**Kick-off: doll's bed with canopy**

Toy shops that carry our dolls want a bed for them. It should be a doll's bed that a child can push about, with a sheer canopy over the head end, a pillow, a quilt and a soft flower as its emblem. Children from three to eight will lay a doll in it, arrange the bedding and push it from room to room. Plan for 10,000 a year. It is a mid-priced toy, so cost matters, but it must not feel flimsy.

**Use**
- It takes a doll up to 450 mm long, 200 mm across and 1 kg.
- A small child pushes it in any direction over a hard floor, and turns it on the spot, with less than 5 N.
- The canopy shades at least 200 mm of the bed from the head end. It comes off without tools for washing, and springs back after a child has pulled on it.
- It lives in heated rooms, summer and winter.

**Size and mass**
- With everything fitted, cloth included, it stays within 650 mm long, 380 mm wide and 900 mm high.
- It weighs no more than 3 kg, so that a parent can lift it with one hand.

**Safety**
- It must satisfy ASTM F963 for ages three to eight. Our working loads from it are 133.5 N pressed on any place that invites leaning, and 66.8 N pulled on anything that a child can grip. Nothing may come off or leave a sharp point.
- Empty, and kept from moving off, it stays upright on a 10 degree slope whichever way it faces.

**Delivery**
- It ships as flat pieces. One adult puts it together at home with one screwdriver.

Processes, suppliers and construction are open.

# The design

**What the loads mean**

The bed and doll weigh about 37 N together, so play hardly loads the frame. The test loads size it: 133.5 N on the bedding or a side, and 66.8 N on the canopy's end, which has the longest lever.

**Design decisions**

1. **Swivel castors carry it.** Rockers do not travel. Plain feet at a friction of 0.3 need 37 × 0.3 = 11 N, twice the limit. Fixed wheels cannot turn on the spot. Four twin-wheel castors have 30 mm wheels whose axle trails the stem by 10 mm, so a push swings them into line.

2. **The ends are closed and the sides open.** Solid 9 mm plywood sides would weigh about 0.5 kg each. Two 12 × 24 mm beech rails with five 8 mm spindles weigh about 0.2 kg. Solid sides would take the bed from 2.8 kg to about 3.4 kg, past the limit. The frame measures 529 × 289 mm over the posts, with 501 mm between the end panels and 251 mm between the posts.

3. **The end panels are 9 mm plywood.** A 110 mm tenon in solid beech, with its grain along the bed's width, would move by about 1 mm between seasons. The mortise gives it 0.2 mm.

4. **Glue at the factory, screws at home.** Ends and sides arrive glued, and eight 3.5 × 45 mm screws join them. Each passes through a 19 mm post and enters the rail's end grain by 26.5 mm, over seven diameters. A 5 mm dowel above each lower screw locates the rail. If one dowel took the whole 133.5 N, its shear would be 133.5 / 19.6 = 7 MPa.

5. **The posts are 19 mm square.** The castor socket needs a 10.1 mm hole, which leaves 4.45 mm of wall. A 16 mm post would leave 2.95 mm for the barbs to split.

6. **The base locks itself in.** A 6 mm plywood sheet, thinned from above to 3 mm along its edges, slides along grooves in the bottom rails and ends in grooves in both panels, with no fasteners. Wider grooves would leave no wood beside the rails' screws. A 200 mm strip loaded at mid-span sees 133.5 × 258 / 4 = 8,600 N·mm, over 1,200 mm³: 7 MPa. The plies that run lengthwise spread the load little, so I estimate 10 to 14 MPa against about 51 for five-ply birch, to be tested. A child of 40 kg who climbs in makes that 392 / 133.5 = 2.9 times as much, or 29 to 41 MPa. A 3 mm sheet would see four times the stress and break.

7. **One sprung arm holds the canopy.** Four posts carried up to canopy height would add 0.4 kg before any top frame, and would stand in the child's way. A single wire rises behind the head panel and reaches over the bed at 778 mm. The ball is 267 mm forward of the upright's foot, so a downward pull gives 66.8 × 267 = 17,800 N·mm. In 7 mm wire that is 17,800 / 33.7 = 530 MPa. The sag lengthens the lever, and I estimate about 650 MPa against a yield of about 1,150, four-fifths of the wire's tensile strength. A pull toward the head rules out thinner wire: at 6 mm it would see 66.8 × 478 / 21.2 = 1,505 MPa and take a set.

8. **The rod lifts out.** Its foot is a hairpin with legs 24 mm apart, standing in a pocket between a beech holder and the panel. The pocket keeps the arm from swinging round. The free leg is bent 1 degree wider than the pocket allows, which takes up the play. I estimate that it presses on the pocket's two walls with 40 N each, so at a friction of 0.3 the hairpin holds 2 × 40 × 0.3 = 24 N, against the canopy's weight of 4.4 N. With nothing over it, a child who pulls the canopy straight up could lift it out. So a catch, a 6 mm beech button, turns on a screw in the holder's top and reaches over the free leg, which can rise by 5 mm before it is stopped. A pull of 66.8 N then gives 66.8 × 12 / 36 = 22 MPa in the button and 66.8 × 19 / 7 = 180 N on its screw. A quarter turn by hand frees the rod.

9. **A ball covers the wire's end.** The 23 mm ball is glued over 17 mm of wire. On about 330 mm² of glue, 66.8 N is 0.2 MPa. Two flats behind the full-size tip key the epoxy, so the hard wire needs no thread.

10. **The veil is two flat panels.** Its slope changes at the top rails. A lapped seam there lets each panel keep straight folds and open out flat for cutting. The hem hangs 36 mm above the floor, and the castor hoods are 31.5 mm high where they swing out, so they pass beneath it.

11. **The soft parts are sewn and filled with loose fibre.** The quilt is 257 × 351 mm and laps on to the pillow. The flower is plush on a felt back, glued to the foot panel.

**How each family is made at 10,000 a year**

- Posts, rails, holder and catch: beech strip, planed to section, sawn, routed or drilled, and whitewashed. Glue faces and grooves stay bare.
- Spindles: sawn from stock dowel.
- End panels and base: routed from plywood. Inside corners keep the cutter's radius.
- Rod: hard-drawn spring wire, bent at 8.5 mm inside radius, stress-relieved, ground with two flats while clamped, zinc plated and baked.
- Ball: beech, drilled and turned in one chucking, then varnished.
- Veil, skirt, header and ruffle: cut flat, pleated or folded, and sewn.
- Felt back and centre of the flower: cut on a steel-rule die.
- Bought: castors with 7 × 20 mm stems, their sockets, screws, dowels and fibre.

**Assembly at the factory**

1. Glue each end panel between two posts and press in the castor sockets.
2. Glue five spindles between each pair of rails, and the dowels into the bottom rails.
3. Screw the holder behind the head panel.
4. Sew and fill the flower, pillow and quilt. Glue the flower to the foot panel.
5. Glue the ball to the rod. Sew the ruffle and veil to the header and the skirt to the veil, and thread them on over the rod's foot.

**Assembly at home**

1. Screw both sides to the head end, grooves inward.
2. Slide in the base.
3. Fit the foot end and drive its four screws.
4. Snap in the castors.
5. Lay in the bedding and push the rod down into its holder.
6. Screw the catch to the holder's top, over the rod's free leg, just loose enough to turn by hand.

**Check against the brief**

- Doll of 450 × 200 mm: met, with 501 × 251 mm.
- Envelope: met, within 650 × 380 × 900 mm. It is about 572 mm long with the castors swung out, 334 mm wide over the veil's folds and 814 mm high over the ruffle.
- Mass: about 2.8 kg summed from the parts. Wood varies in density by more than the 0.2 kg that is left, so the bed is to be weighed.
- Push under 5 N: to be tested with the bought castors.
- Canopy shade: met. The header reaches 230 mm from the head panel, against 200 mm.
- Canopy off without tools: met by the open pocket and a catch that turns by hand. The hairpin's grip is to be tested.
- Canopy springs back: met by estimate down and toward the foot, but missed toward the head and sideways. Down, it sees about 650 MPa against a yield of 1,150. Toward the foot, the panel's top edge supports the rod: 66.8 × 406 / 33.7 = 805 MPa. Toward the head, with the bed held fast, the lever runs from the holder's top: 66.8 × 478 / 33.7 = 950 MPa, and an estimated 1,150 to 1,200 once the arm tilts up and lengthens the lever, which reaches the yield. A free bed rolls or tips first. Sideways the wire also twists, and toward the free leg nothing holds the upright above the hairpin's bend: 66.8 × 583 / 33.7 = 1,160 MPa. A thicker wire must be sized before release, with its pocket, ball and mass, and then tested.
- Press of 133.5 N: by calculation a top rail sees about 37 MPa at its middle spindle hole, against about 100 for beech. Rails and base are to be tested.
- Pull of 66.8 N: the ball's joint is ample by calculation, at 0.2 MPa against about 10 for beech in shear. A spindle sees 66.8 × 123 / 4 / 50 = 41 MPa against about 100. The ball, castors, flower, rod holder and cloth seams are to be tested, and so is the rest of ASTM F963. The catch keeps a child from pulling the whole canopy out, and is to be tested at 66.8 N upward.
- Slope of 10 degrees: met. The centre of mass is about 265 mm up, and wheels swung inward stand 125 mm from the centreline, so it tips at about 25 degrees.
- One screwdriver, flat pieces: met. Nine cross-head screws of one diameter are driven at home, and the foot end is 35 mm thick with its flower.
- Heated rooms: met for the panels by using plywood. Over a five percent change in moisture the tenon moves by about 110 × 0.00075 = 0.08 mm, within the mortise's 0.2 mm.
- Price: not costed. Parts and labour are to be priced at 10,000 a year.

**Trade-offs I accept**

- The instructions warn against climbing in. A three-year-old will not heed them, so the base is sized to bear an eight-year-old of 40 kg. The castors are not: over one end, two of them carry 40 / 2 = 20 kg each, and each is rated at only 15 kg. This stays open until stronger castors are chosen and the whole bed is tested with that weight.
- An older child can turn the catch and lift the canopy off, steel rod and all. Whether that is allowed is a question to the buyer; if not, the catch needs a second movement to open.
- Pushed to one end, the base enters the other end panel by only 3.5 mm. The rails, which carry most of the load, always hold at least 4 mm.
- The quilt has 1 mm of spare width between the rails.
- There is no brake.

design.py (build123d, millimetres) builds the pieces and their assembly, and ends with product, the parts list, where each made piece names the folder of its shop programs.

FILE: design.py
"""Doll bed on castors, with a canopy, bedding and a plush flower. The head end lies at +y."""
import math
from itertools import pairwise

from build123d import *


# Posts, rails and spindles
POST, POST_H, POST_R, POST_CHAMFER = 19, 320, 3, 1
POST_X, POST_Y, POST_Z = 135, 255, 42
RAIL_T, RAIL_H, RAIL_R, RAIL_L = 12, 24, 3, 2 * POST_Y - POST
LOW_Z, TOP_Z = 189, 336
SPINDLES, SPINDLE_D, SPINDLE_PITCH = 5, 8, 89
SPINDLE_HOLE, SPINDLE_DEPTH, SPINDLE_IN = 8.1, 10.5, 10  # the gluing jig sets the rails' spacing
SPINDLE_L = TOP_Z - LOW_Z - RAIL_H + 2 * SPINDLE_IN
SPINDLE_YS = [(i - (SPINDLES - 1) / 2) * SPINDLE_PITCH for i in range(SPINDLES)]

# Frame joints
SCREW_D, SCREW_L, SCREW_HOLE, SINK_D = 3.5, 45, 4, 8  # countersunk wood screw 3.5 x 45, 90 degree head
PILOT_D, PILOT_L = 2.7, 27
DOWEL_D, DOWEL_L, DOWEL_UP, DOWEL_HOLE, DOWEL_IN = 5, 25, 7, 5.1, 13  # above the lower screw

# End panels and base
PANEL_W, PANEL_T, PANEL_H, PANEL_RISE, PANEL_R, PANEL_Z = 2 * POST_X - POST, 9, 193, 25, 3, 157
TENON_L, TENON_H, TENON_T, TENON_Z, RELIEF_D = 12, 110, 2 * PANEL_R, (LOW_Z + TOP_Z) / 2, 6  # round-edged, between the screws
TENON_OUT = (PANEL_T - TENON_T) / 2  # flush with the outer face and cut to size from it, whatever the sheet's thickness
MORTISE_W, MORTISE_L, MORTISE_DEPTH = TENON_T + 0.2, TENON_H + 0.2, TENON_L + 0.5  # its ends set the panel's height
BASE_T, BASE_Z, BASE_PLAY = 6, LOW_Z - 8, 1  # birch plywood, its face grain across the bed
BASE_EDGE, BASE_LIP = 3, 7  # its edges are thinned from above: thickness and width
GROOVE_W, RAIL_GROOVE, PANEL_GROOVE = 3.5, 5, 4.5  # the grooves that carry the base's four edges: width and depths
BASE_W, BASE_L = 2 * (POST_X + RAIL_GROOVE) - RAIL_T - BASE_PLAY, 2 * (POST_Y + PANEL_GROOVE) - PANEL_T - BASE_PLAY

# Castors: the corner of each, and the way its wheels trail
WHEEL_D, WHEEL_W, WHEEL_GAP, WHEEL_DOME, TRAIL = 30, 7.5, 11, 2.5, 10
HOOD_D, HOOD_T, BOSS_D, COLLAR_D, COLLAR_H = 33, 1.2, 10.5, 18, 4
SOCKET_D, SOCKET_L, SOCKET_ROOT, BARBS, FLANGE_H = 10.3, 16, 9.7, 4, 3  # barbed nylon socket, pressed in at the factory
SOCKET_HOLE, SOCKET_IN = 10.1, 23  # the socket's 10 mm hole, eased for beech so that the barbs do not split the foot
STEM_D, STEM_L, RING_D, RING_WIRE = 7, 20, 7.7, 1.2  # plug-in stem 7 x 20; its split ring springs out over the socket's end
PIVOT_D, PIVOT_L, AXLE_D = 5, 15, 4
CASTORS = [(-1, -1, 205), (1, -1, 205), (-1, 1, 90), (1, 1, 50)]

# Canopy rod, its holder and its ball
ROD_D, ROD_BEND = 7, 12
ROD_RAKE, RAKE_Z, ARM_Z = 4, 390, 778  # above the panel the upright is raked toward the foot
ROD_Y, LOOP_Z, LEG_L = POST_Y + (PANEL_T + ROD_D) / 2, 195, 100  # a hairpin foot keeps the rod from turning, and lifts out of its holder
LEG_SPLAY, LEG_FREE = 0.5, 1  # degrees that the hairpin stands open as fitted, and how much further when free
FLATS_T, FLATS_L, TIP_L = 6, 5, 10  # two flats inside the ball key the epoxy behind the full-size tip
BALL_D, BALL_Y = 23, -4
BALL_HOLE, BALL_PAST = ROD_D + 0.2, 6  # the rod ends past the ball's centre
HOLDER_W, HOLDER_L, HOLDER_T, HOLDER_Z = 66, 130, 19, 235
POCKET_W, POCKET_DEPTH = 2 * ROD_BEND + ROD_D + LEG_L * math.sin(math.radians(LEG_SPLAY)), ROD_D + 0.2
HOLDER_X, POCKET_END = (POCKET_W - ROD_D) / 2, LOOP_Z - ROD_BEND - ROD_D / 2 - HOLDER_Z
HOLDER_SCREW_L, HOLDER_SCREWS = 25, (44, 64)  # countersunk wood screws 3.5 x 25 from inside the bed, and their spacing
CATCH_W, CATCH_T, CATCH_REACH, CATCH_PILOT = 14, 6, 12, 21  # a button that turns on one more such screw, over the free leg
CATCH_X, CATCH_Y = (HOLDER_W + POCKET_W) / 4, CATCH_W / 2 + 1  # its screw stands beside the pocket; the button clears the panel
ROD_LIFT = (HOLDER_Z + HOLDER_L / 2 - LOOP_Z - LEG_L * math.cos(math.radians(LEG_SPLAY))
            + (ROD_BEND - ROD_D / 2 + 0.5) * math.sin(math.radians(LEG_SPLAY)))  # until the free leg's chamfered end meets the catch

# Cloth, and its pleats: the headings of their two flanks, and by how much of its radius a fold falls short of their corner
CLOTH, SEAM = 0.5, 10
PRESSED_R, DRAPE_R, PLEAT_IN, PLEAT_OUT = 2, 6, 108, 38
PLEAT_TIP = math.sin(math.radians(PLEAT_IN + PLEAT_OUT) / 2) / math.cos(math.radians(PLEAT_IN - PLEAT_OUT) / 2) - 1

# Header: a tunnel round the arm, with a pleated ruffle sewn into its top
FRONT_Y, RUFFLE_Z, RUFFLE_TOP, RUFFLES, RUFFLE_PITCH = 20, ARM_Z + ROD_D / 2, 814, 11, 20  # even pleats
RUFFLE_T = RUFFLE_PITCH / (math.tan(math.radians(PLEAT_OUT)) - math.tan(math.radians(PLEAT_IN))) - 2 * PLEAT_TIP * PRESSED_R
HEADER_L, HEADER_Z, SEAM_X = RUFFLES * RUFFLE_PITCH, 758, RUFFLE_T / 2 + CLOTH
TUNNEL_W, TUNNEL_TOP, TUNNEL_LOW, TUNNEL_SLOPE = 9, 2, -5, 30
HEADER_NOTCH = 12  # the lower seam stops short of the rod's upright

# Veil. A row: height, x and y of the front edge, x of the side's pleats and y of each, the corner, and the box pleat round the rod
VEIL_X, VEIL_PITCH, BOX_PLEAT, HEM_Y, HEM_Z, HEM_R = SEAM_X + CLOTH, 30, 85, -20, 36, 70
SKIRT_Z, SKIRT_X = TOP_Z + RAIL_H / 2, POST_X + (RAIL_T + CLOTH) / 2  # a lapped seam at the top rails joins veil and skirt
AT_HEADER = (HEADER_Z + SEAM, (VEIL_X, FRONT_Y), VEIL_X, [45 + i * VEIL_PITCH for i in range(5)], (14.5, 187), (VEIL_X, 241))
AT_RAILS = (SKIRT_Z, (SKIRT_X + CLOTH, -6), SKIRT_X + 2 * CLOTH, [55, 95, 148, 182, 228], (149.5, 268), (58, 283))
AT_HEM = (HEM_Z, (148, HEM_Y), 152, [60, 90, 155, 185, 235], (158, 276), (70, 290))

# Bedding: width, length and half the thickness. The quilt laps on to the pillow
PILLOW, QUILT, SEAM_ROLL = (257, 150, 22), (257, 351, 12), 2
PILLOW_Y, QUILT_Y = (RAIL_L - PILLOW[1]) / 2 - 1.5, (QUILT[1] - RAIL_L) / 2 + 1.5
QUILT_Z, QUILT_TILT = 209.9, 5.6

# Flower
PETALS, PETAL_R, PETAL_OUT, NOTCH_R, FLOWER_Z = 5, 24, 39, 4, 328
FLOWER_T, FLOWER_EDGE, BACKING_T, CENTRE_D, CENTRE_T = 18, 11, 3, 50, 2
DISH_R, DISH_ANGLE, DISH_DEPTH, DISH_EDGE = 26.5, 72, 13, 2  # the centre is stitched right through, which draws it in
FLOWER_SEAM = 6  # turned in

# Stitching
SATIN_D, OVERLOCK_D = 3, 1.5

UP = (Align.CENTER, Align.CENTER, Align.MIN)
DOWN = (Align.CENTER, Align.CENTER, Align.MAX)


def make_post(hand):
    """The screws enter from -y; the mortise faces +x (hand 1) or -x (hand -1)."""
    with BuildPart() as post:
        with BuildSketch():
            RectangleRounded(POST, POST, POST_R)
        extrude(amount=POST_H)
        chamfer(post.edges().group_by(Axis.Z)[-1], POST_CHAMFER)
        with BuildSketch(Plane.YZ.offset(hand * POST / 2)), Locations((-TENON_OUT, TENON_Z - POST_Z)):
            SlotOverall(MORTISE_L, MORTISE_W, rotation=90)
        extrude(amount=-hand * MORTISE_DEPTH, mode=Mode.SUBTRACT)
        with Locations(Plane.XZ.offset(POST / 2)), Locations((0, LOW_Z - POST_Z), (0, TOP_Z - POST_Z)):
            CounterSinkHole(SCREW_HOLE / 2, SINK_D / 2, counter_sink_angle=90)
        with Locations(Plane((0, POST / 2, LOW_Z + DOWEL_UP - POST_Z), z_dir=(0, 1, 0))):
            Hole(DOWEL_HOLE / 2, DOWEL_IN)
        with Locations(Plane.YX):
            Hole(SOCKET_HOLE / 2, SOCKET_IN)
    return post.part


def make_left_post():
    return make_post(1)


def make_right_post():
    return make_post(-1)


def make_top_rail():
    """Along y, with the spindle holes up."""
    with BuildPart() as rail:
        with BuildSketch(Plane.XZ):
            RectangleRounded(RAIL_T, RAIL_H, RAIL_R)
        extrude(amount=RAIL_L / 2, both=True)
        with Locations(*[(0, y, RAIL_H / 2) for y in SPINDLE_YS]):
            Hole(SPINDLE_HOLE / 2, SPINDLE_DEPTH)
        with Locations(*[Plane((0, end * RAIL_L / 2, 0), z_dir=(0, end, 0)) for end in (-1, 1)]):
            Hole(PILOT_D / 2, PILOT_L)
    return rail.part


def make_bottom_rail():
    """The top rail with dowel holes, and a groove toward +x for the base."""
    with BuildPart() as rail:
        add(make_top_rail())
        with Locations(*[Plane((0, end * RAIL_L / 2, DOWEL_UP), z_dir=(0, end, 0)) for end in (-1, 1)]):
            Hole(DOWEL_HOLE / 2, DOWEL_IN)
        with Locations((RAIL_T / 2, 0, BASE_Z - LOW_Z)):
            Box(2 * RAIL_GROOVE, RAIL_L, GROOVE_W, align=UP, mode=Mode.SUBTRACT)
    return rail.part


def make_spindle():
    with BuildPart() as spindle:
        Cylinder(SPINDLE_D / 2, SPINDLE_L)
    return spindle.part


def panel_outline():
    """The lower edge lies on the x axis. The cutters run out in the reliefs at the tenons' roots."""
    side = PANEL_W / 2
    with BuildSketch() as outline:
        with BuildLine():
            Polyline((-side, PANEL_H), (-side, 0), (side, 0), (side, PANEL_H))
            ThreePointArc((side, PANEL_H), (0, PANEL_H + PANEL_RISE), (-side, PANEL_H))
        make_face()
        with Locations((0, TENON_Z - PANEL_Z)):
            Rectangle(PANEL_W + 2 * TENON_L, TENON_H)
            with GridLocations(PANEL_W + RELIEF_D, TENON_H, 2, 2):
                SlotCenterToCenter(TENON_T, RELIEF_D, rotation=90, mode=Mode.SUBTRACT)
    return outline.sketch


def make_foot_panel():
    with BuildPart() as panel:
        extrude(panel_outline(), PANEL_T / 2, both=True)
        levels = panel.edges().group_by(Axis.Y)
        fillet(levels[-1] + levels[0].filter_by(Axis.X), PANEL_R)
        with BuildSketch(Plane.YZ.offset(PANEL_W / 2), Plane.YZ.offset(-PANEL_W / 2 - TENON_L)), Locations((TENON_Z - PANEL_Z, TENON_OUT)):
            Rectangle(PANEL_H, 2 * PANEL_T)
            SlotOverall(TENON_H, TENON_T, mode=Mode.SUBTRACT)
        extrude(amount=TENON_L, mode=Mode.SUBTRACT)
        with Locations((0, BASE_Z + GROOVE_W / 2 - PANEL_Z, -PANEL_T / 2)):
            Box(PANEL_W, GROOVE_W, 2 * PANEL_GROOVE, mode=Mode.SUBTRACT)
    return panel.part


def holder_screws():
    """Where the holder's screws enter the head panel's inner face."""
    return [Pos(HOLDER_X, HOLDER_Z - PANEL_Z, -PANEL_T / 2) * at * Rot(180, 0, 0) for at in GridLocations(*HOLDER_SCREWS, 2, 2)]


def make_head_panel():
    with BuildPart() as panel:
        add(make_foot_panel())
        with Locations(*holder_screws()):
            CounterSinkHole(SCREW_HOLE / 2, SINK_D / 2, counter_sink_angle=90)
    return panel.part


def base_outline():
    """Notched round the four posts."""
    with BuildSketch() as outline:
        Rectangle(BASE_W, RAIL_L - BASE_PLAY)
        Rectangle(PANEL_W - BASE_PLAY, BASE_L)
        fillet(outline.vertices().sort_by_distance((0, 0, 0))[:4], POST_R)
    return outline.sketch


def make_base():
    """Thinned from above where it enters the grooves."""
    with BuildPart() as base:
        extrude(base_outline(), BASE_T)
        with Locations((0, 0, BASE_EDGE)):
            with GridLocations(BASE_W, 0, 2, 1):
                Box(2 * BASE_LIP, BASE_L, BASE_T, align=UP, mode=Mode.SUBTRACT)
            with GridLocations(0, BASE_L, 1, 2):
                Box(BASE_W, 2 * BASE_LIP, BASE_T, align=UP, mode=Mode.SUBTRACT)
    return base.part


def rod_corners():
    """The wire from the lower end of the upright to its tip."""
    height, lean = ARM_Z - LOOP_Z, (ARM_Z - RAKE_Z) * math.tan(math.radians(ROD_RAKE))
    return [(0, 0, 0), (0, 0, RAKE_Z - LOOP_Z), (0, -lean, height), (0, BALL_Y - BALL_PAST - ROD_Y, height)]


def hairpin():
    """The loop under the upright, and the leg that rises from it."""
    with BuildLine(Plane.XZ) as foot:
        loop = JernArc((0, 0), (0, -1), ROD_BEND, LEG_SPLAY - 180)
        PolarLine(loop @ 1, LEG_L, 90 + LEG_SPLAY)
    return foot.edges().sort_by(Axis.Z)


def make_canopy_rod():
    path = Wire(hairpin() + FilletPolyline(*rod_corners(), radius=ROD_BEND).edges())
    with BuildPart() as rod:
        with BuildSketch(path ^ 0):
            Circle(ROD_D / 2)
        sweep(path=path)
        with BuildSketch(Plane(rod_corners()[-1], (1, 0, 0), (0, 1, 0)).offset(TIP_L)), GridLocations(FLATS_T + ROD_D, 0, 2, 1):
            Rectangle(ROD_D, ROD_D)
        extrude(amount=FLATS_L, mode=Mode.SUBTRACT)
        tip, *_, foot = rod.faces().filter_by(GeomType.PLANE).sort_by(Axis.Y)
        chamfer(tip.edges() + foot.edges(), 0.5)
    return rod.part


def make_rod_holder():
    """It lies on the head panel at z = 0; the pocket is open toward +y."""
    with BuildPart() as holder:
        with BuildSketch(Plane.XZ):
            RectangleRounded(HOLDER_W, HOLDER_T, POST_R, align=(Align.CENTER, Align.MIN))
        extrude(amount=HOLDER_L / 2, both=True)
        with BuildSketch(), Locations((0, POCKET_END + HOLDER_L)):
            RectangleRounded(POCKET_W, 2 * HOLDER_L, ROD_BEND)
        extrude(amount=POCKET_DEPTH, mode=Mode.SUBTRACT)
        with Locations(Rot(180, 0, 0)), GridLocations(*HOLDER_SCREWS, 2, 2):
            Hole(PILOT_D / 2)
        with Locations(Plane((CATCH_X, HOLDER_L / 2, CATCH_Y), z_dir=(0, 1, 0))):
            Hole(PILOT_D / 2, CATCH_PILOT)
    return holder.part


def make_catch():
    """About its screw; it reaches toward +x over the rod's free leg."""
    with BuildPart() as catch:
        with BuildSketch(), Locations((CATCH_REACH / 2, 0)):
            SlotCenterToCenter(CATCH_REACH, CATCH_W)
        extrude(amount=CATCH_T)
        chamfer(catch.edges().group_by(Axis.Z)[-1], POST_CHAMFER)
        with Locations((0, 0, CATCH_T)):
            CounterSinkHole(SCREW_HOLE / 2, SINK_D / 2, counter_sink_angle=90)
    return catch.part


def make_ball():
    with BuildPart() as ball:
        Sphere(BALL_D / 2)
        with Locations((0, 0, BALL_D / 2)):
            Hole(BALL_HOLE / 2, BALL_D / 2 + BALL_PAST)
    return ball.part


def folded(z, radius, flanks):
    """A level line through folded cloth, from its flanks (a point and a heading each): the point and the way at its start and at both ends of each fold."""
    (start, heading), *others = flanks
    line = [(Vector(*start, z), Vector(1, 0).rotate(Axis.Z, heading))]
    for point, after in others:
        (here, way), onward = line[-1], Vector(1, 0).rotate(Axis.Z, after)
        chord = (onward - way).cross(Vector(0, 0, math.copysign(radius, way.cross(onward).Z)))
        crease = here + way * ((Vector(point) - here - chord).cross(onward).Z / way.cross(onward).Z)
        line += [(crease, way), (crease + chord, onward)]
    return line


def both_halves(line):
    return line + [(Vector(-at.X, at.Y, at.Z), Vector(way.X, -way.Y, -way.Z)) for at, way in reversed(line)]


def pleats(x, ys, radius):
    return [((x - PLEAT_TIP * radius, y), heading) for y in ys for heading in (PLEAT_IN, PLEAT_OUT)][1:]


def cloth_section(line):
    sides = [[(at + way.cross(Vector(0, 0, out)), way) for at, way in line] for out in (-CLOTH / 2, CLOTH / 2)]
    edges = [Edge.make_tangent_arc(a, way, b) if i % 2 else Edge.make_line(a, b) for side in sides for i, ((a, way), (b, _)) in enumerate(pairwise(side))]
    return Face(Wire(edges + [Edge.make_line(sides[0][end][0], sides[1][end][0]) for end in (0, -1)]))


def cloth(lower, upper):
    """One thickness of cloth between two lines. Its flanks are flat and its folds straight, so it opens out flat."""
    with BuildPart() as sheet:
        loft([cloth_section(lower), cloth_section(upper)], ruled=True)
    return sheet.part


def header_lines():
    """About the arm, which lies along z, from the rear end to the front; y is up."""
    wall = TUNNEL_W / 2
    flanks = [((SEAM_X, ROD_D / 2 + SEAM), -90), ((wall, TUNNEL_TOP), TUNNEL_SLOPE - 90), ((wall, 0), -90),
              ((wall, TUNNEL_LOW), -TUNNEL_SLOPE - 90), ((SEAM_X, 0), -90), ((0, HEADER_Z - ARM_Z), 180)]
    return [both_halves(folded(z, PRESSED_R, flanks)) for z in (0, HEADER_L)]


def make_header():
    with BuildPart() as header:
        add(cloth(*header_lines()))
        with Locations((0, TUNNEL_LOW)):
            Box(2 * TUNNEL_W, ARM_Z - HEADER_Z, HEADER_NOTCH, align=(Align.CENTER, Align.MAX, Align.MIN), mode=Mode.SUBTRACT)
    return header.part


def ruffle_lines():
    flanks = pleats(-RUFFLE_T / 2, [i * RUFFLE_PITCH for i in range(RUFFLES + 1)], PRESSED_R)
    return [folded(z, PRESSED_R, flanks)[:-1] for z in (0, RUFFLE_TOP - RUFFLE_Z)]


def make_ruffle():
    return cloth(*ruffle_lines())


def veil_line(z, front, x, ys, corner, back):
    flanks = [(front, 90), *pleats(x, ys, DRAPE_R), (corner, PLEAT_IN), (corner, 180), ((back[0], corner[1] + DRAPE_R), BOX_PLEAT), (back, 180)]
    return both_halves(folded(z - SKIRT_Z, DRAPE_R, flanks))


def veil_lines():
    """It runs on past the rails, over the skirt's edge."""
    top, lap = veil_line(*AT_HEADER), SEAM / (AT_HEADER[0] - SKIRT_Z)
    return [(at + (at - above) * lap, way) for (at, way), (above, _) in zip(veil_line(*AT_RAILS), top)], top


def make_veil():
    """Pleated on to both sides of the header, spread by the head posts and top rails, and open toward the foot."""
    return cloth(*veil_lines())


def skirt_lines():
    """Its top nests in the veil's folds."""
    z, front, x, ys, corner, back = AT_RAILS
    front, corner, back = [(u - CLOTH, v - CLOTH) for u, v in (front, corner, back)]
    return veil_line(*AT_HEM), veil_line(z, front, x - 2 * CLOTH, [y + 3 * CLOTH for y in ys], corner, back)


def hem_corner():
    """What is cut off a front corner of the skirt."""
    with BuildSketch() as corner, Locations((HEM_R, HEM_R)):
        Rectangle(2 * HEM_R, 2 * HEM_R, align=Align.MAX)
        Circle(HEM_R + CLOTH, mode=Mode.SUBTRACT)
    return corner.sketch


def make_veil_skirt():  # a level hem
    with BuildPart() as skirt:
        add(cloth(*skirt_lines()))
        extrude(Plane.YZ * Pos(HEM_Y, HEM_Z - SKIRT_Z) * hem_corner(), PANEL_W, both=True, mode=Mode.SUBTRACT)
    return skirt.part


def hem_line():
    """Down a front edge, round its corner and along the hem."""
    (hem, rails), (_, header) = skirt_lines(), veil_lines()
    (top, _), (knee, _), (foot, onward) = header[0], rails[0], hem[0]
    slope, fall = (knee - top).normalized(), (foot - knee).normalized()
    front = [(top, slope), (knee, slope), (knee + fall * SEAM, fall), (foot - fall * HEM_R, fall), (foot + onward * HEM_R, onward)]
    return both_halves(front + hem[1:len(hem) // 2])


def cushion(width, length, height, roll=SEAM_ROLL):
    """Half a cushion above its seam."""
    net = (-1, -0.95, -0.5, 0.5, 0.95, 1)
    crown = (height - roll) / (1 - 2 ** (2 - len(net))) ** 2
    top = Face.make_bezier_surface([[(u * width / 2, v * length / 2, roll + crown * (max(abs(u), abs(v)) < 1)) for v in net] for u in net])
    with BuildPart() as half:
        Box(width, length, roll, align=UP)
        add(Solid(Shell([top, Face(top.outer_wire())])))
    return half.part


def room(width, length, height):
    """The inside of half a cover, whose seam allowance is turned in."""
    inset = CLOTH / math.sqrt(2)
    with BuildPart() as inside:
        Box(width - 2 * SEAM, length - 2 * SEAM, CLOTH, align=UP)
        with Locations((0, 0, CLOTH)):
            add(cushion(width - 2 * inset, length - 2 * inset, height - 2 * CLOTH, SEAM_ROLL - CLOTH - inset))
    return inside.part


def cover(size):
    with BuildPart() as half:
        add(cushion(*size))
        add(room(*size), mode=Mode.SUBTRACT)
    return half.part


def filling(size):
    with BuildPart() as fibre:
        add(room(*size))
        mirror(about=Plane.XY)
    return fibre.part


def make_pillow_cover():
    return cover(PILLOW)


def make_pillow_filling():
    return filling(PILLOW)


def make_quilt_cover():
    return cover(QUILT)


def make_quilt_filling():
    return filling(QUILT)

def petals(under=0):
    step = 360 / PETALS
    notch = math.degrees(math.asin(PETAL_OUT * math.sin(math.pi / PETALS) / (PETAL_R + NOTCH_R)))
    with BuildSketch() as outline:
        with BuildLine():
            for i in range(PETALS):
                petal = CenterArc(Vector(0, PETAL_OUT).rotate(Axis.Z, i * step), PETAL_R - under, 90 + (i - 0.5) * step - notch, step + 2 * notch)
                JernArc(petal @ 1, petal % 1, NOTCH_R + under, -2 * notch)
        make_face()
    return outline.sketch


def blossom(under=0):
    """Plump petals round a dished middle, that far under the flower's surface."""
    slope = math.radians(DISH_ANGLE)
    floor_r = DISH_R + under * math.tan(slope / 2)
    with BuildPart() as pad:
        extrude(petals(under), FLOWER_T - under)
        fillet(pad.edges().group_by(Axis.Z)[-1], FLOWER_EDGE - under)
        with Locations((0, 0, FLOWER_T - under)):
            Cone(floor_r, floor_r + DISH_DEPTH / math.tan(slope), DISH_DEPTH, align=DOWN, mode=Mode.SUBTRACT)
        floor, rim = pad.edges(Select.LAST).filter_by(GeomType.CIRCLE).sort_by(Axis.Z)
        fillet(floor, DISH_EDGE + under)
        fillet(rim, DISH_EDGE - under)
    return pad.part


def make_flower_pad():
    with BuildPart() as pad:
        add(blossom(CLOTH))
        extrude(petals() - petals(FLOWER_SEAM), CLOTH, mode=Mode.SUBTRACT)
    return pad.part


def make_flower_face():
    with BuildPart() as face:
        add(blossom())
        add(make_flower_pad(), mode=Mode.SUBTRACT)
    return face.part


def make_flower_back():
    with BuildPart() as back:
        extrude(petals(), BACKING_T)
    return back.part


def make_flower_centre():
    with BuildPart() as centre:
        Cylinder(CENTRE_D / 2, CENTRE_T, align=UP)
    return centre.part


def satin_line():
    rim = Edge.make_circle(CENTRE_D / 2, Plane.XY.offset(CENTRE_T))
    return [(rim @ (i / 8), rim % (i / 8)) for i in range(9)]


def make_castor_socket():
    """The flange bears on the post's foot at z = 0."""
    with BuildPart() as socket:
        with Locations(*[(0, 0, i * SOCKET_L / BARBS) for i in range(BARBS)]):
            Cone(SOCKET_D / 2, SOCKET_ROOT / 2, SOCKET_L / BARBS, align=UP)
        Cylinder(COLLAR_D / 2, FLANGE_H, align=DOWN)
        Hole(STEM_D / 2 + 0.05)
    return socket.part


def make_castor_stem():
    """About the post's foot; the shoulder bears on the socket's flange."""
    with BuildPart() as stem:
        with Locations((0, 0, -COLLAR_H)):
            Cylinder(STEM_D / 2, COLLAR_H + STEM_L, align=UP)
            Cylinder(BOSS_D / 2, COLLAR_H - FLANGE_H, align=UP)
            Cylinder(PIVOT_D / 2, PIVOT_L, align=DOWN)
        chamfer(stem.edges().sort_by(Axis.Z)[-1], 1)
        with Locations((0, 0, SOCKET_L + RING_WIRE / 2)):
            Torus((RING_D - RING_WIRE) / 2, RING_WIRE / 2)
    return stem.part

def make_castor_hood():
    """About the axle, which lies along y; the stem stands toward -x."""
    top = POST_Z - COLLAR_H - WHEEL_D / 2
    with BuildPart() as hood:
        Cylinder(HOOD_D / 2, WHEEL_GAP + 2 * WHEEL_W, rotation=(90, 0, 0))
        fillet(hood.edges().filter_by(GeomType.CIRCLE), 1)
        Cylinder(HOOD_D / 2 - HOOD_T, HOOD_D, rotation=(90, 0, 0), mode=Mode.SUBTRACT)
        split(bisect_by=Plane.XY.offset(-AXLE_D))
        with BuildSketch(Plane.XZ):
            Circle((HOOD_D - HOOD_T) / 2)
            split(bisect_by=Plane.ZX.offset(-AXLE_D))
            Circle(1.5 * AXLE_D)
            Circle(AXLE_D / 2 + 0.1, mode=Mode.SUBTRACT)
        extrude(amount=WHEEL_GAP / 2 - 0.2, both=True)
        with Locations((-TRAIL, 0, top)):
            Cylinder(BOSS_D / 2, top, align=DOWN)
            Hole(PIVOT_D / 2 + 0.1, PIVOT_L + 1)
    return hood.part


def make_castor_wheels():
    """Both wheels on their axle."""
    inner, outer = WHEEL_GAP / 2, WHEEL_GAP / 2 + WHEEL_W
    with BuildPart() as wheels:
        with BuildSketch() as section:
            with BuildLine():
                Polyline((0, outer + WHEEL_DOME), (0, 0), (AXLE_D / 2, 0), (AXLE_D / 2, inner), (WHEEL_D / 2, inner), (WHEEL_D / 2, outer))
                TangentArc((0, outer + WHEEL_DOME), (WHEEL_D / 2, outer), tangent=(1, 0))
            make_face()
            fillet(section.vertices().group_by(Axis.X)[-1], 1)
            mirror(about=Plane.XZ)
        revolve(axis=Axis.Y)
    return wheels.part


def cross_recess(d):
    with BuildPart() as recess:
        with BuildSketch():
            Rectangle(d, d / 5)
            Rectangle(d / 5, d)
        extrude(amount=-d / 2)
        Cone(d / 5, d / 2, d / 2, align=DOWN, mode=Mode.INTERSECT)
    return recess.part


def wood_screw(length):
    r = SCREW_D / 2
    with BuildPart() as screw:
        with BuildSketch(Plane.XZ):
            Polygon((0, 0), (0, -length), (0.15, -length), (r, 1.2 * SCREW_D - length), (r, -r), (SCREW_D, 0), align=None)
        revolve()
        add(cross_recess(SCREW_D), mode=Mode.SUBTRACT)
    return screw.part


def make_frame_screw():
    return wood_screw(SCREW_L)


def make_holder_screw():
    return wood_screw(HOLDER_SCREW_L)


def make_dowel():
    with BuildPart() as dowel:
        Cylinder(DOWEL_D / 2, DOWEL_L)
        chamfer(dowel.edges().filter_by(GeomType.CIRCLE), 0.8)
    return dowel.part


if __name__ == "__main__":
    left_post, right_post, top_rail, bottom_rail = make_left_post(), make_right_post(), make_top_rail(), make_bottom_rail()
    spindle, dowel, frame_screw, holder_screw = make_spindle(), make_dowel(), make_frame_screw(), make_holder_screw()
    socket, stem, hood, wheels = make_castor_socket(), make_castor_stem(), make_castor_hood(), make_castor_wheels()
    pillow_cover, quilt_cover = make_pillow_cover(), make_quilt_cover()

    both, upright, over = [Rot(0, 0, 0), Rot(0, 0, 180)], Rot(90, 0, 0), Rot(0, 180, 0)
    foot, head = [end * Pos(0, -POST_Y, PANEL_Z) * upright for end in both]
    sunk = Pos(0, 0, SCREW_D - SINK_D / 2)
    catch = Pos(-HOLDER_X - CATCH_X, POST_Y + PANEL_T / 2 + CATCH_Y, HOLDER_Z + HOLDER_L / 2)
    axles = [Pos(x * POST_X, y * POST_Y, WHEEL_D / 2) * Rot(0, 0, way) * Pos(TRAIL, 0, 0) for x, y, way in CASTORS]
    flower = foot * Pos(0, FLOWER_Z - PANEL_Z, PANEL_T / 2)
    centre = flower * Pos(0, 0, BACKING_T + FLOWER_T - DISH_DEPTH)
    pillow, quilt = Pos(0, PILLOW_Y, BASE_Z + BASE_T + PILLOW[2]), Pos(0, QUILT_Y, QUILT_Z) * Rot(QUILT_TILT, 0, 0)

    assembly = Compound(children=[
        *[end * Pos(-POST_X, -POST_Y, POST_Z) * left_post for end in both],  # Left post
        *[end * Pos(POST_X, -POST_Y, POST_Z) * right_post for end in both],  # Right post
        foot * make_foot_panel(),  # Foot panel
        head * make_head_panel(),  # Head panel
        *[side * Pos(-POST_X, 0, TOP_Z) * over * top_rail for side in both],  # Top rail
        *[side * Pos(-POST_X, 0, LOW_Z) * bottom_rail for side in both],  # Bottom rail
        *[side * Pos(-POST_X, y, (LOW_Z + TOP_Z) / 2) * spindle for side in both for y in SPINDLE_YS],  # Spindle
        *[side * Pos(-POST_X, y * RAIL_L / 2, LOW_Z + DOWEL_UP) * upright * dowel for side in both for y in (-1, 1)],  # Dowel
        *[end * Pos(x, -POST_Y - POST / 2, z) * upright * sunk * frame_screw for end in both for x in (-POST_X, POST_X) for z in (LOW_Z, TOP_Z)],  # Frame screw
        Pos(0, 0, BASE_Z) * make_base(),  # Base
        *[Pos(x * POST_X, y * POST_Y, POST_Z) * socket for x, y, _ in CASTORS],  # Castor socket
        *[Pos(x * POST_X, y * POST_Y, POST_Z) * stem for x, y, _ in CASTORS],  # Castor stem
        *[axle * hood for axle in axles],  # Castor hood
        *[axle * wheels for axle in axles],  # Castor wheels
        head * Pos(HOLDER_X, HOLDER_Z - PANEL_Z, PANEL_T / 2) * make_rod_holder(),  # Rod holder
        catch * make_catch(),  # Catch
        *[at * sunk * holder_screw for at in [*[head * at for at in holder_screws()], catch * Pos(0, 0, CATCH_T)]],  # Holder screw
        Pos(0, ROD_Y, LOOP_Z) * make_canopy_rod(),  # Canopy rod
        Pos(0, BALL_Y, ARM_Z) * Rot(-90, 0, 0) * make_ball(),  # Ball
        Pos(0, FRONT_Y + HEADER_L, ARM_Z) * upright * make_header(),  # Header
        Pos(0, FRONT_Y, RUFFLE_Z) * make_ruffle(),  # Ruffle
        Pos(0, 0, SKIRT_Z) * make_veil(),  # Veil
        Pos(0, 0, SKIRT_Z) * make_veil_skirt(),  # Veil skirt
        *[place * pillow_cover for place in (pillow * over, pillow)],  # Pillow cover
        pillow * make_pillow_filling(),  # Pillow filling
        *[place * quilt_cover for place in (quilt * over, quilt)],  # Quilt cover
        quilt * make_quilt_filling(),  # Quilt filling
        flower * make_flower_back(),  # Flower back
        flower * Pos(0, 0, BACKING_T) * make_flower_pad(),  # Flower pad
        flower * Pos(0, 0, BACKING_T) * make_flower_face(),  # Flower face
        centre * make_flower_centre(),  # Flower centre
    ])

    def made(name, material, finish):
        return {name: {"folder": name.lower().replace(" ", "_"), "material": material, "finish": finish}}

    def fibre(name, grams):
        return {name: {"bought": "loose polyester hollow fibre, toy grade, by weight", "material": "polyester wadding", "finish": "white fabric", "grams": grams}}

    def copies(name, *numbers):
        return [f"{name}-{n}" for n in numbers]

    def put(what, way, travel):
        return {"put": [what] if isinstance(what, str) else what, "from": way, "travel": travel}

    def end_frame(name, n):
        return {"group": name, "steps": [
            {"put": [f"{name} panel-1"]}, put(f"Left post-{n}", [2 * n - 3, 0, 0], 20), put(f"Right post-{n}", [3 - 2 * n, 0, 0], 20),
            put(copies("Castor socket", 2 * n - 1, 2 * n), BELOW, 30)]}

    def side_frame(n):
        return {"group": f"side {n}", "steps": [
            {"put": [f"Bottom rail-{n}"]}, put(spindles[n], ABOVE, 20), put(f"Top rail-{n}", ABOVE, 20),
            put(f"Dowel-{2 * n - 1}", [0, 2 * n - 3, 0], 20), put(f"Dowel-{2 * n}", [0, 3 - 2 * n, 0], 20)]}

    def stuffed(name, way, first, *others):
        return {"group": name, "steps": [{"put": [first]}, *[put(copy, way, 60) for copy in others]]}

    def stitching(d, finish, body, place, line):
        return {"d": d, "finish": finish, "through": [[body, (axis := Axis(at, way).located(place)).position, axis.direction] for at, way in line]}

    def trail(heading):
        return {"move": {f"swivel {n}": heading - way for n, (_, _, way) in zip(four, CASTORS)}, "seconds": 1}

    WHITE, PINK, PALE, CASTOR = "#e9e5d2 paint", "#e2388a fabric", "#f2a9d2 fabric", "hooded twin-wheel castor 30 mm, 15 kg, grip-ring stem 7 x 20"
    SHEER = "#fa1e8c clear fabric"  # polyester mesh
    ABOVE, BELOW, BEHIND, BEFORE = [0, 0, 1], [0, 0, -1], [0, 1, 0], [0, -1, 0]
    spindles = {n: copies("Spindle", *range((n - 1) * SPINDLES + 1, n * SPINDLES + 1)) for n in (1, 2)}
    four = (1, 2, 3, 4)
    PRESS, PULL = 133.5, 66.8  # the test loads of ASTM F963 for ages 3 to 8, in newtons

    product = {
        "name": "Doll bed with canopy and castors",
        "yearly": 10000,
        "pieces": {
            **made("Left post", "beech", WHITE), **made("Right post", "beech", WHITE),
            **made("Foot panel", "plywood", WHITE), **made("Head panel", "plywood", WHITE),
            **made("Top rail", "beech", WHITE), **made("Bottom rail", "beech", WHITE),
            **made("Spindle", "beech", WHITE), **made("Base", "plywood", WHITE),
            **made("Canopy rod", "spring steel", "zinc steel"), **made("Rod holder", "beech", WHITE), **made("Catch", "beech", WHITE), **made("Ball", "beech", "beech"),
            **made("Header", "fabric", PALE), **made("Ruffle", "fabric", PALE),
            **made("Veil", "fabric", SHEER), **made("Veil skirt", "fabric", SHEER),
            **made("Pillow cover", "fabric", PALE), **fibre("Pillow filling", 25),
            **made("Quilt cover", "fabric", PINK), **fibre("Quilt filling", 32),
            **made("Flower back", "felt", PINK), **fibre("Flower pad", 5),
            **made("Flower face", "fabric", "#43204f fabric"), **made("Flower centre", "felt", PINK),
            "Castor socket": {"bought": "flanged castor socket for a 7 mm stem and a 10 mm hole", "material": "PA6", "finish": "#e9e5d2 plastic"},
            "Castor stem": {"bought": CASTOR, "material": "steel", "finish": "zinc steel"},
            "Castor hood": {"bought": CASTOR, "material": "PA6", "finish": "black plastic"},
            "Castor wheels": {"bought": CASTOR, "material": "PA6", "finish": "black plastic"},
            "Frame screw": {"bought": f"WOOD {SCREW_D}x{SCREW_L}"},
            "Holder screw": {"bought": f"WOOD {SCREW_D}x{HOLDER_SCREW_L}"},
            "Dowel": {"bought": f"beech dowel {DOWEL_D} x {DOWEL_L}", "material": "beech", "finish": "beech"},
        },
        "bodies": {"frame": [], "canopy": ["Canopy rod-1", "Ball-1", "Header-1", "Ruffle-1", "Veil-1", "Veil skirt-1"],
                   **{f"hood {n}": [f"Castor hood-{n}"] for n in four}, **{f"wheels {n}": [f"Castor wheels-{n}"] for n in four}},
        "joins": [
            *[[f"{hand} post-{n}", f"{end} panel-1", "glue"] for n, end in ((1, "Foot"), (2, "Head")) for hand in ("Left", "Right")],
            *[[copy, f"{rail} rail-{n}", "glue"] for n in (1, 2) for copy in spindles[n] for rail in ("Top", "Bottom")],
            *[[f"Dowel-{n}", f"Bottom rail-{(n + 1) // 2}", "glue"] for n in four],
            *[[f"Castor socket-{n}", post, "press"] for n, post in zip(four, ("Left post-1", "Right post-1", "Right post-2", "Left post-2"))],
            *[[f"Castor stem-{n}", f"Castor socket-{n}", "snap"] for n in four],
            ["Ball-1", "Canopy rod-1", "glue"],
            ["Ruffle-1", "Header-1", "sew"], ["Veil-1", "Header-1", "sew"], ["Veil skirt-1", "Veil-1", "sew"],
            ["Pillow cover-2", "Pillow cover-1", "sew"], ["Pillow cover-1", "Base-1", "rests"],
            ["Quilt cover-2", "Quilt cover-1", "sew"], ["Quilt cover-1", "Base-1", "rests"], ["Quilt cover-1", "Pillow cover-2", "rests"],
            ["Flower face-1", "Flower back-1", "sew"], ["Flower centre-1", "Flower face-1", "sew"], ["Flower back-1", "Foot panel-1", "glue"],
        ],
        "joints": [
            *[{"name": f"swivel {n}", "type": "hinge", "on": "frame", "moves": f"hood {n}", "at": [x * POST_X, y * POST_Y, POST_Z - COLLAR_H], "axis": ABOVE}
              for n, (x, y, _) in zip(four, CASTORS)],
            *[{"name": f"wheel {n}", "type": "hinge", "on": f"hood {n}", "moves": f"wheels {n}", "at": axle.position, "axis": axle.y_axis.direction}
              for n, axle in zip(four, axles)],
            {"name": "lift canopy", "type": "slide", "on": "frame", "moves": "canopy", "at": [0, ROD_Y, LOOP_Z], "axis": ABOVE,
             "range": [0, ROD_LIFT], "holds_by": ["Canopy rod-1", "Rod holder-1"]},  # with the catch closed; the hairpin grips the pocket
        ],
        "stops": [{"joint": "lift canopy", "at": 0, "between": ["Canopy rod-1", "Rod holder-1"]},
                  {"joint": "lift canopy", "at": ROD_LIFT, "between": ["Canopy rod-1", "Catch-1"]}],
        # Thread: the satin stitch round the flower's centre, and the veil's overlocked edge
        "cables": [stitching(SATIN_D, PALE, "frame", centre, satin_line()), stitching(OVERLOCK_D, PINK, "canopy", Pos(0, 0, SKIRT_Z), hem_line())],
        "rolls": {"along": BEFORE, "wheels": [[f"wheel {n}", f"Castor wheels-{n}"] for n in four]},
        "order": [
            end_frame("Head", 2), end_frame("Foot", 1), side_frame(1), side_frame(2),
            {"put": ["@Head"]}, put("Rod holder-1", BEHIND, 20), put(copies("Holder screw", *four), BEFORE, 30),
            put("@side 1", BEFORE, 30), put("@side 2", BEFORE, 30), put(copies("Frame screw", 5, 6, 7, 8), BEHIND, 50),
            put("Base-1", BEFORE, 520), put("@Foot", BEFORE, 30), put(copies("Frame screw", *four), BEFORE, 50),
            *[put([f"Castor {part}-{n}" for part in ("stem", "hood", "wheels")], BELOW, 30) for n in four],
            stuffed("flower", BEHIND, "Flower centre-1", "Flower face-1", "Flower pad-1", "Flower back-1"), put("@flower", BEFORE, 30),
            stuffed("pillow", ABOVE, "Pillow cover-1", "Pillow filling-1", "Pillow cover-2"), put("@pillow", ABOVE, 200),
            stuffed("quilt", ABOVE, "Quilt cover-1", "Quilt filling-1", "Quilt cover-2"), put("@quilt", ABOVE, 200),
            {"group": "drape", "steps": [{"put": ["Header-1"]}, put("Ruffle-1", ABOVE, 20), put("Veil-1", BELOW, 20), put("Veil skirt-1", BELOW, 20)]},
            # The header is threaded on, and off for washing, over the rod's foot
            {"group": "canopy", "steps": [{"put": ["Canopy rod-1"]}, put("Ball-1", BEFORE, 30), {"put": ["@drape"], "along": "Canopy rod-1"}]},
            put("@canopy", ABOVE, 360), put("Catch-1", ABOVE, 30), put("Holder screw-5", ABOVE, 30),
        ],
        "show": [trail(90), {"move": {"roll": 250}, "seconds": 2}, trail(-90), {"move": {"roll": 0}, "seconds": 2}],
        "carries": [{"on": ["Base-1"], "newtons": PRESS}],
        "spec": {"loads": [
            {"on": "Top rail-1", "newtons": PRESS, "way": BELOW}, *[{"on": "Ball-1", "newtons": PULL, "way": way} for way in (BEFORE, BELOW)],
            {"on": "Castor stem-1", "newtons": PULL, "way": BELOW},
        ]},
    }
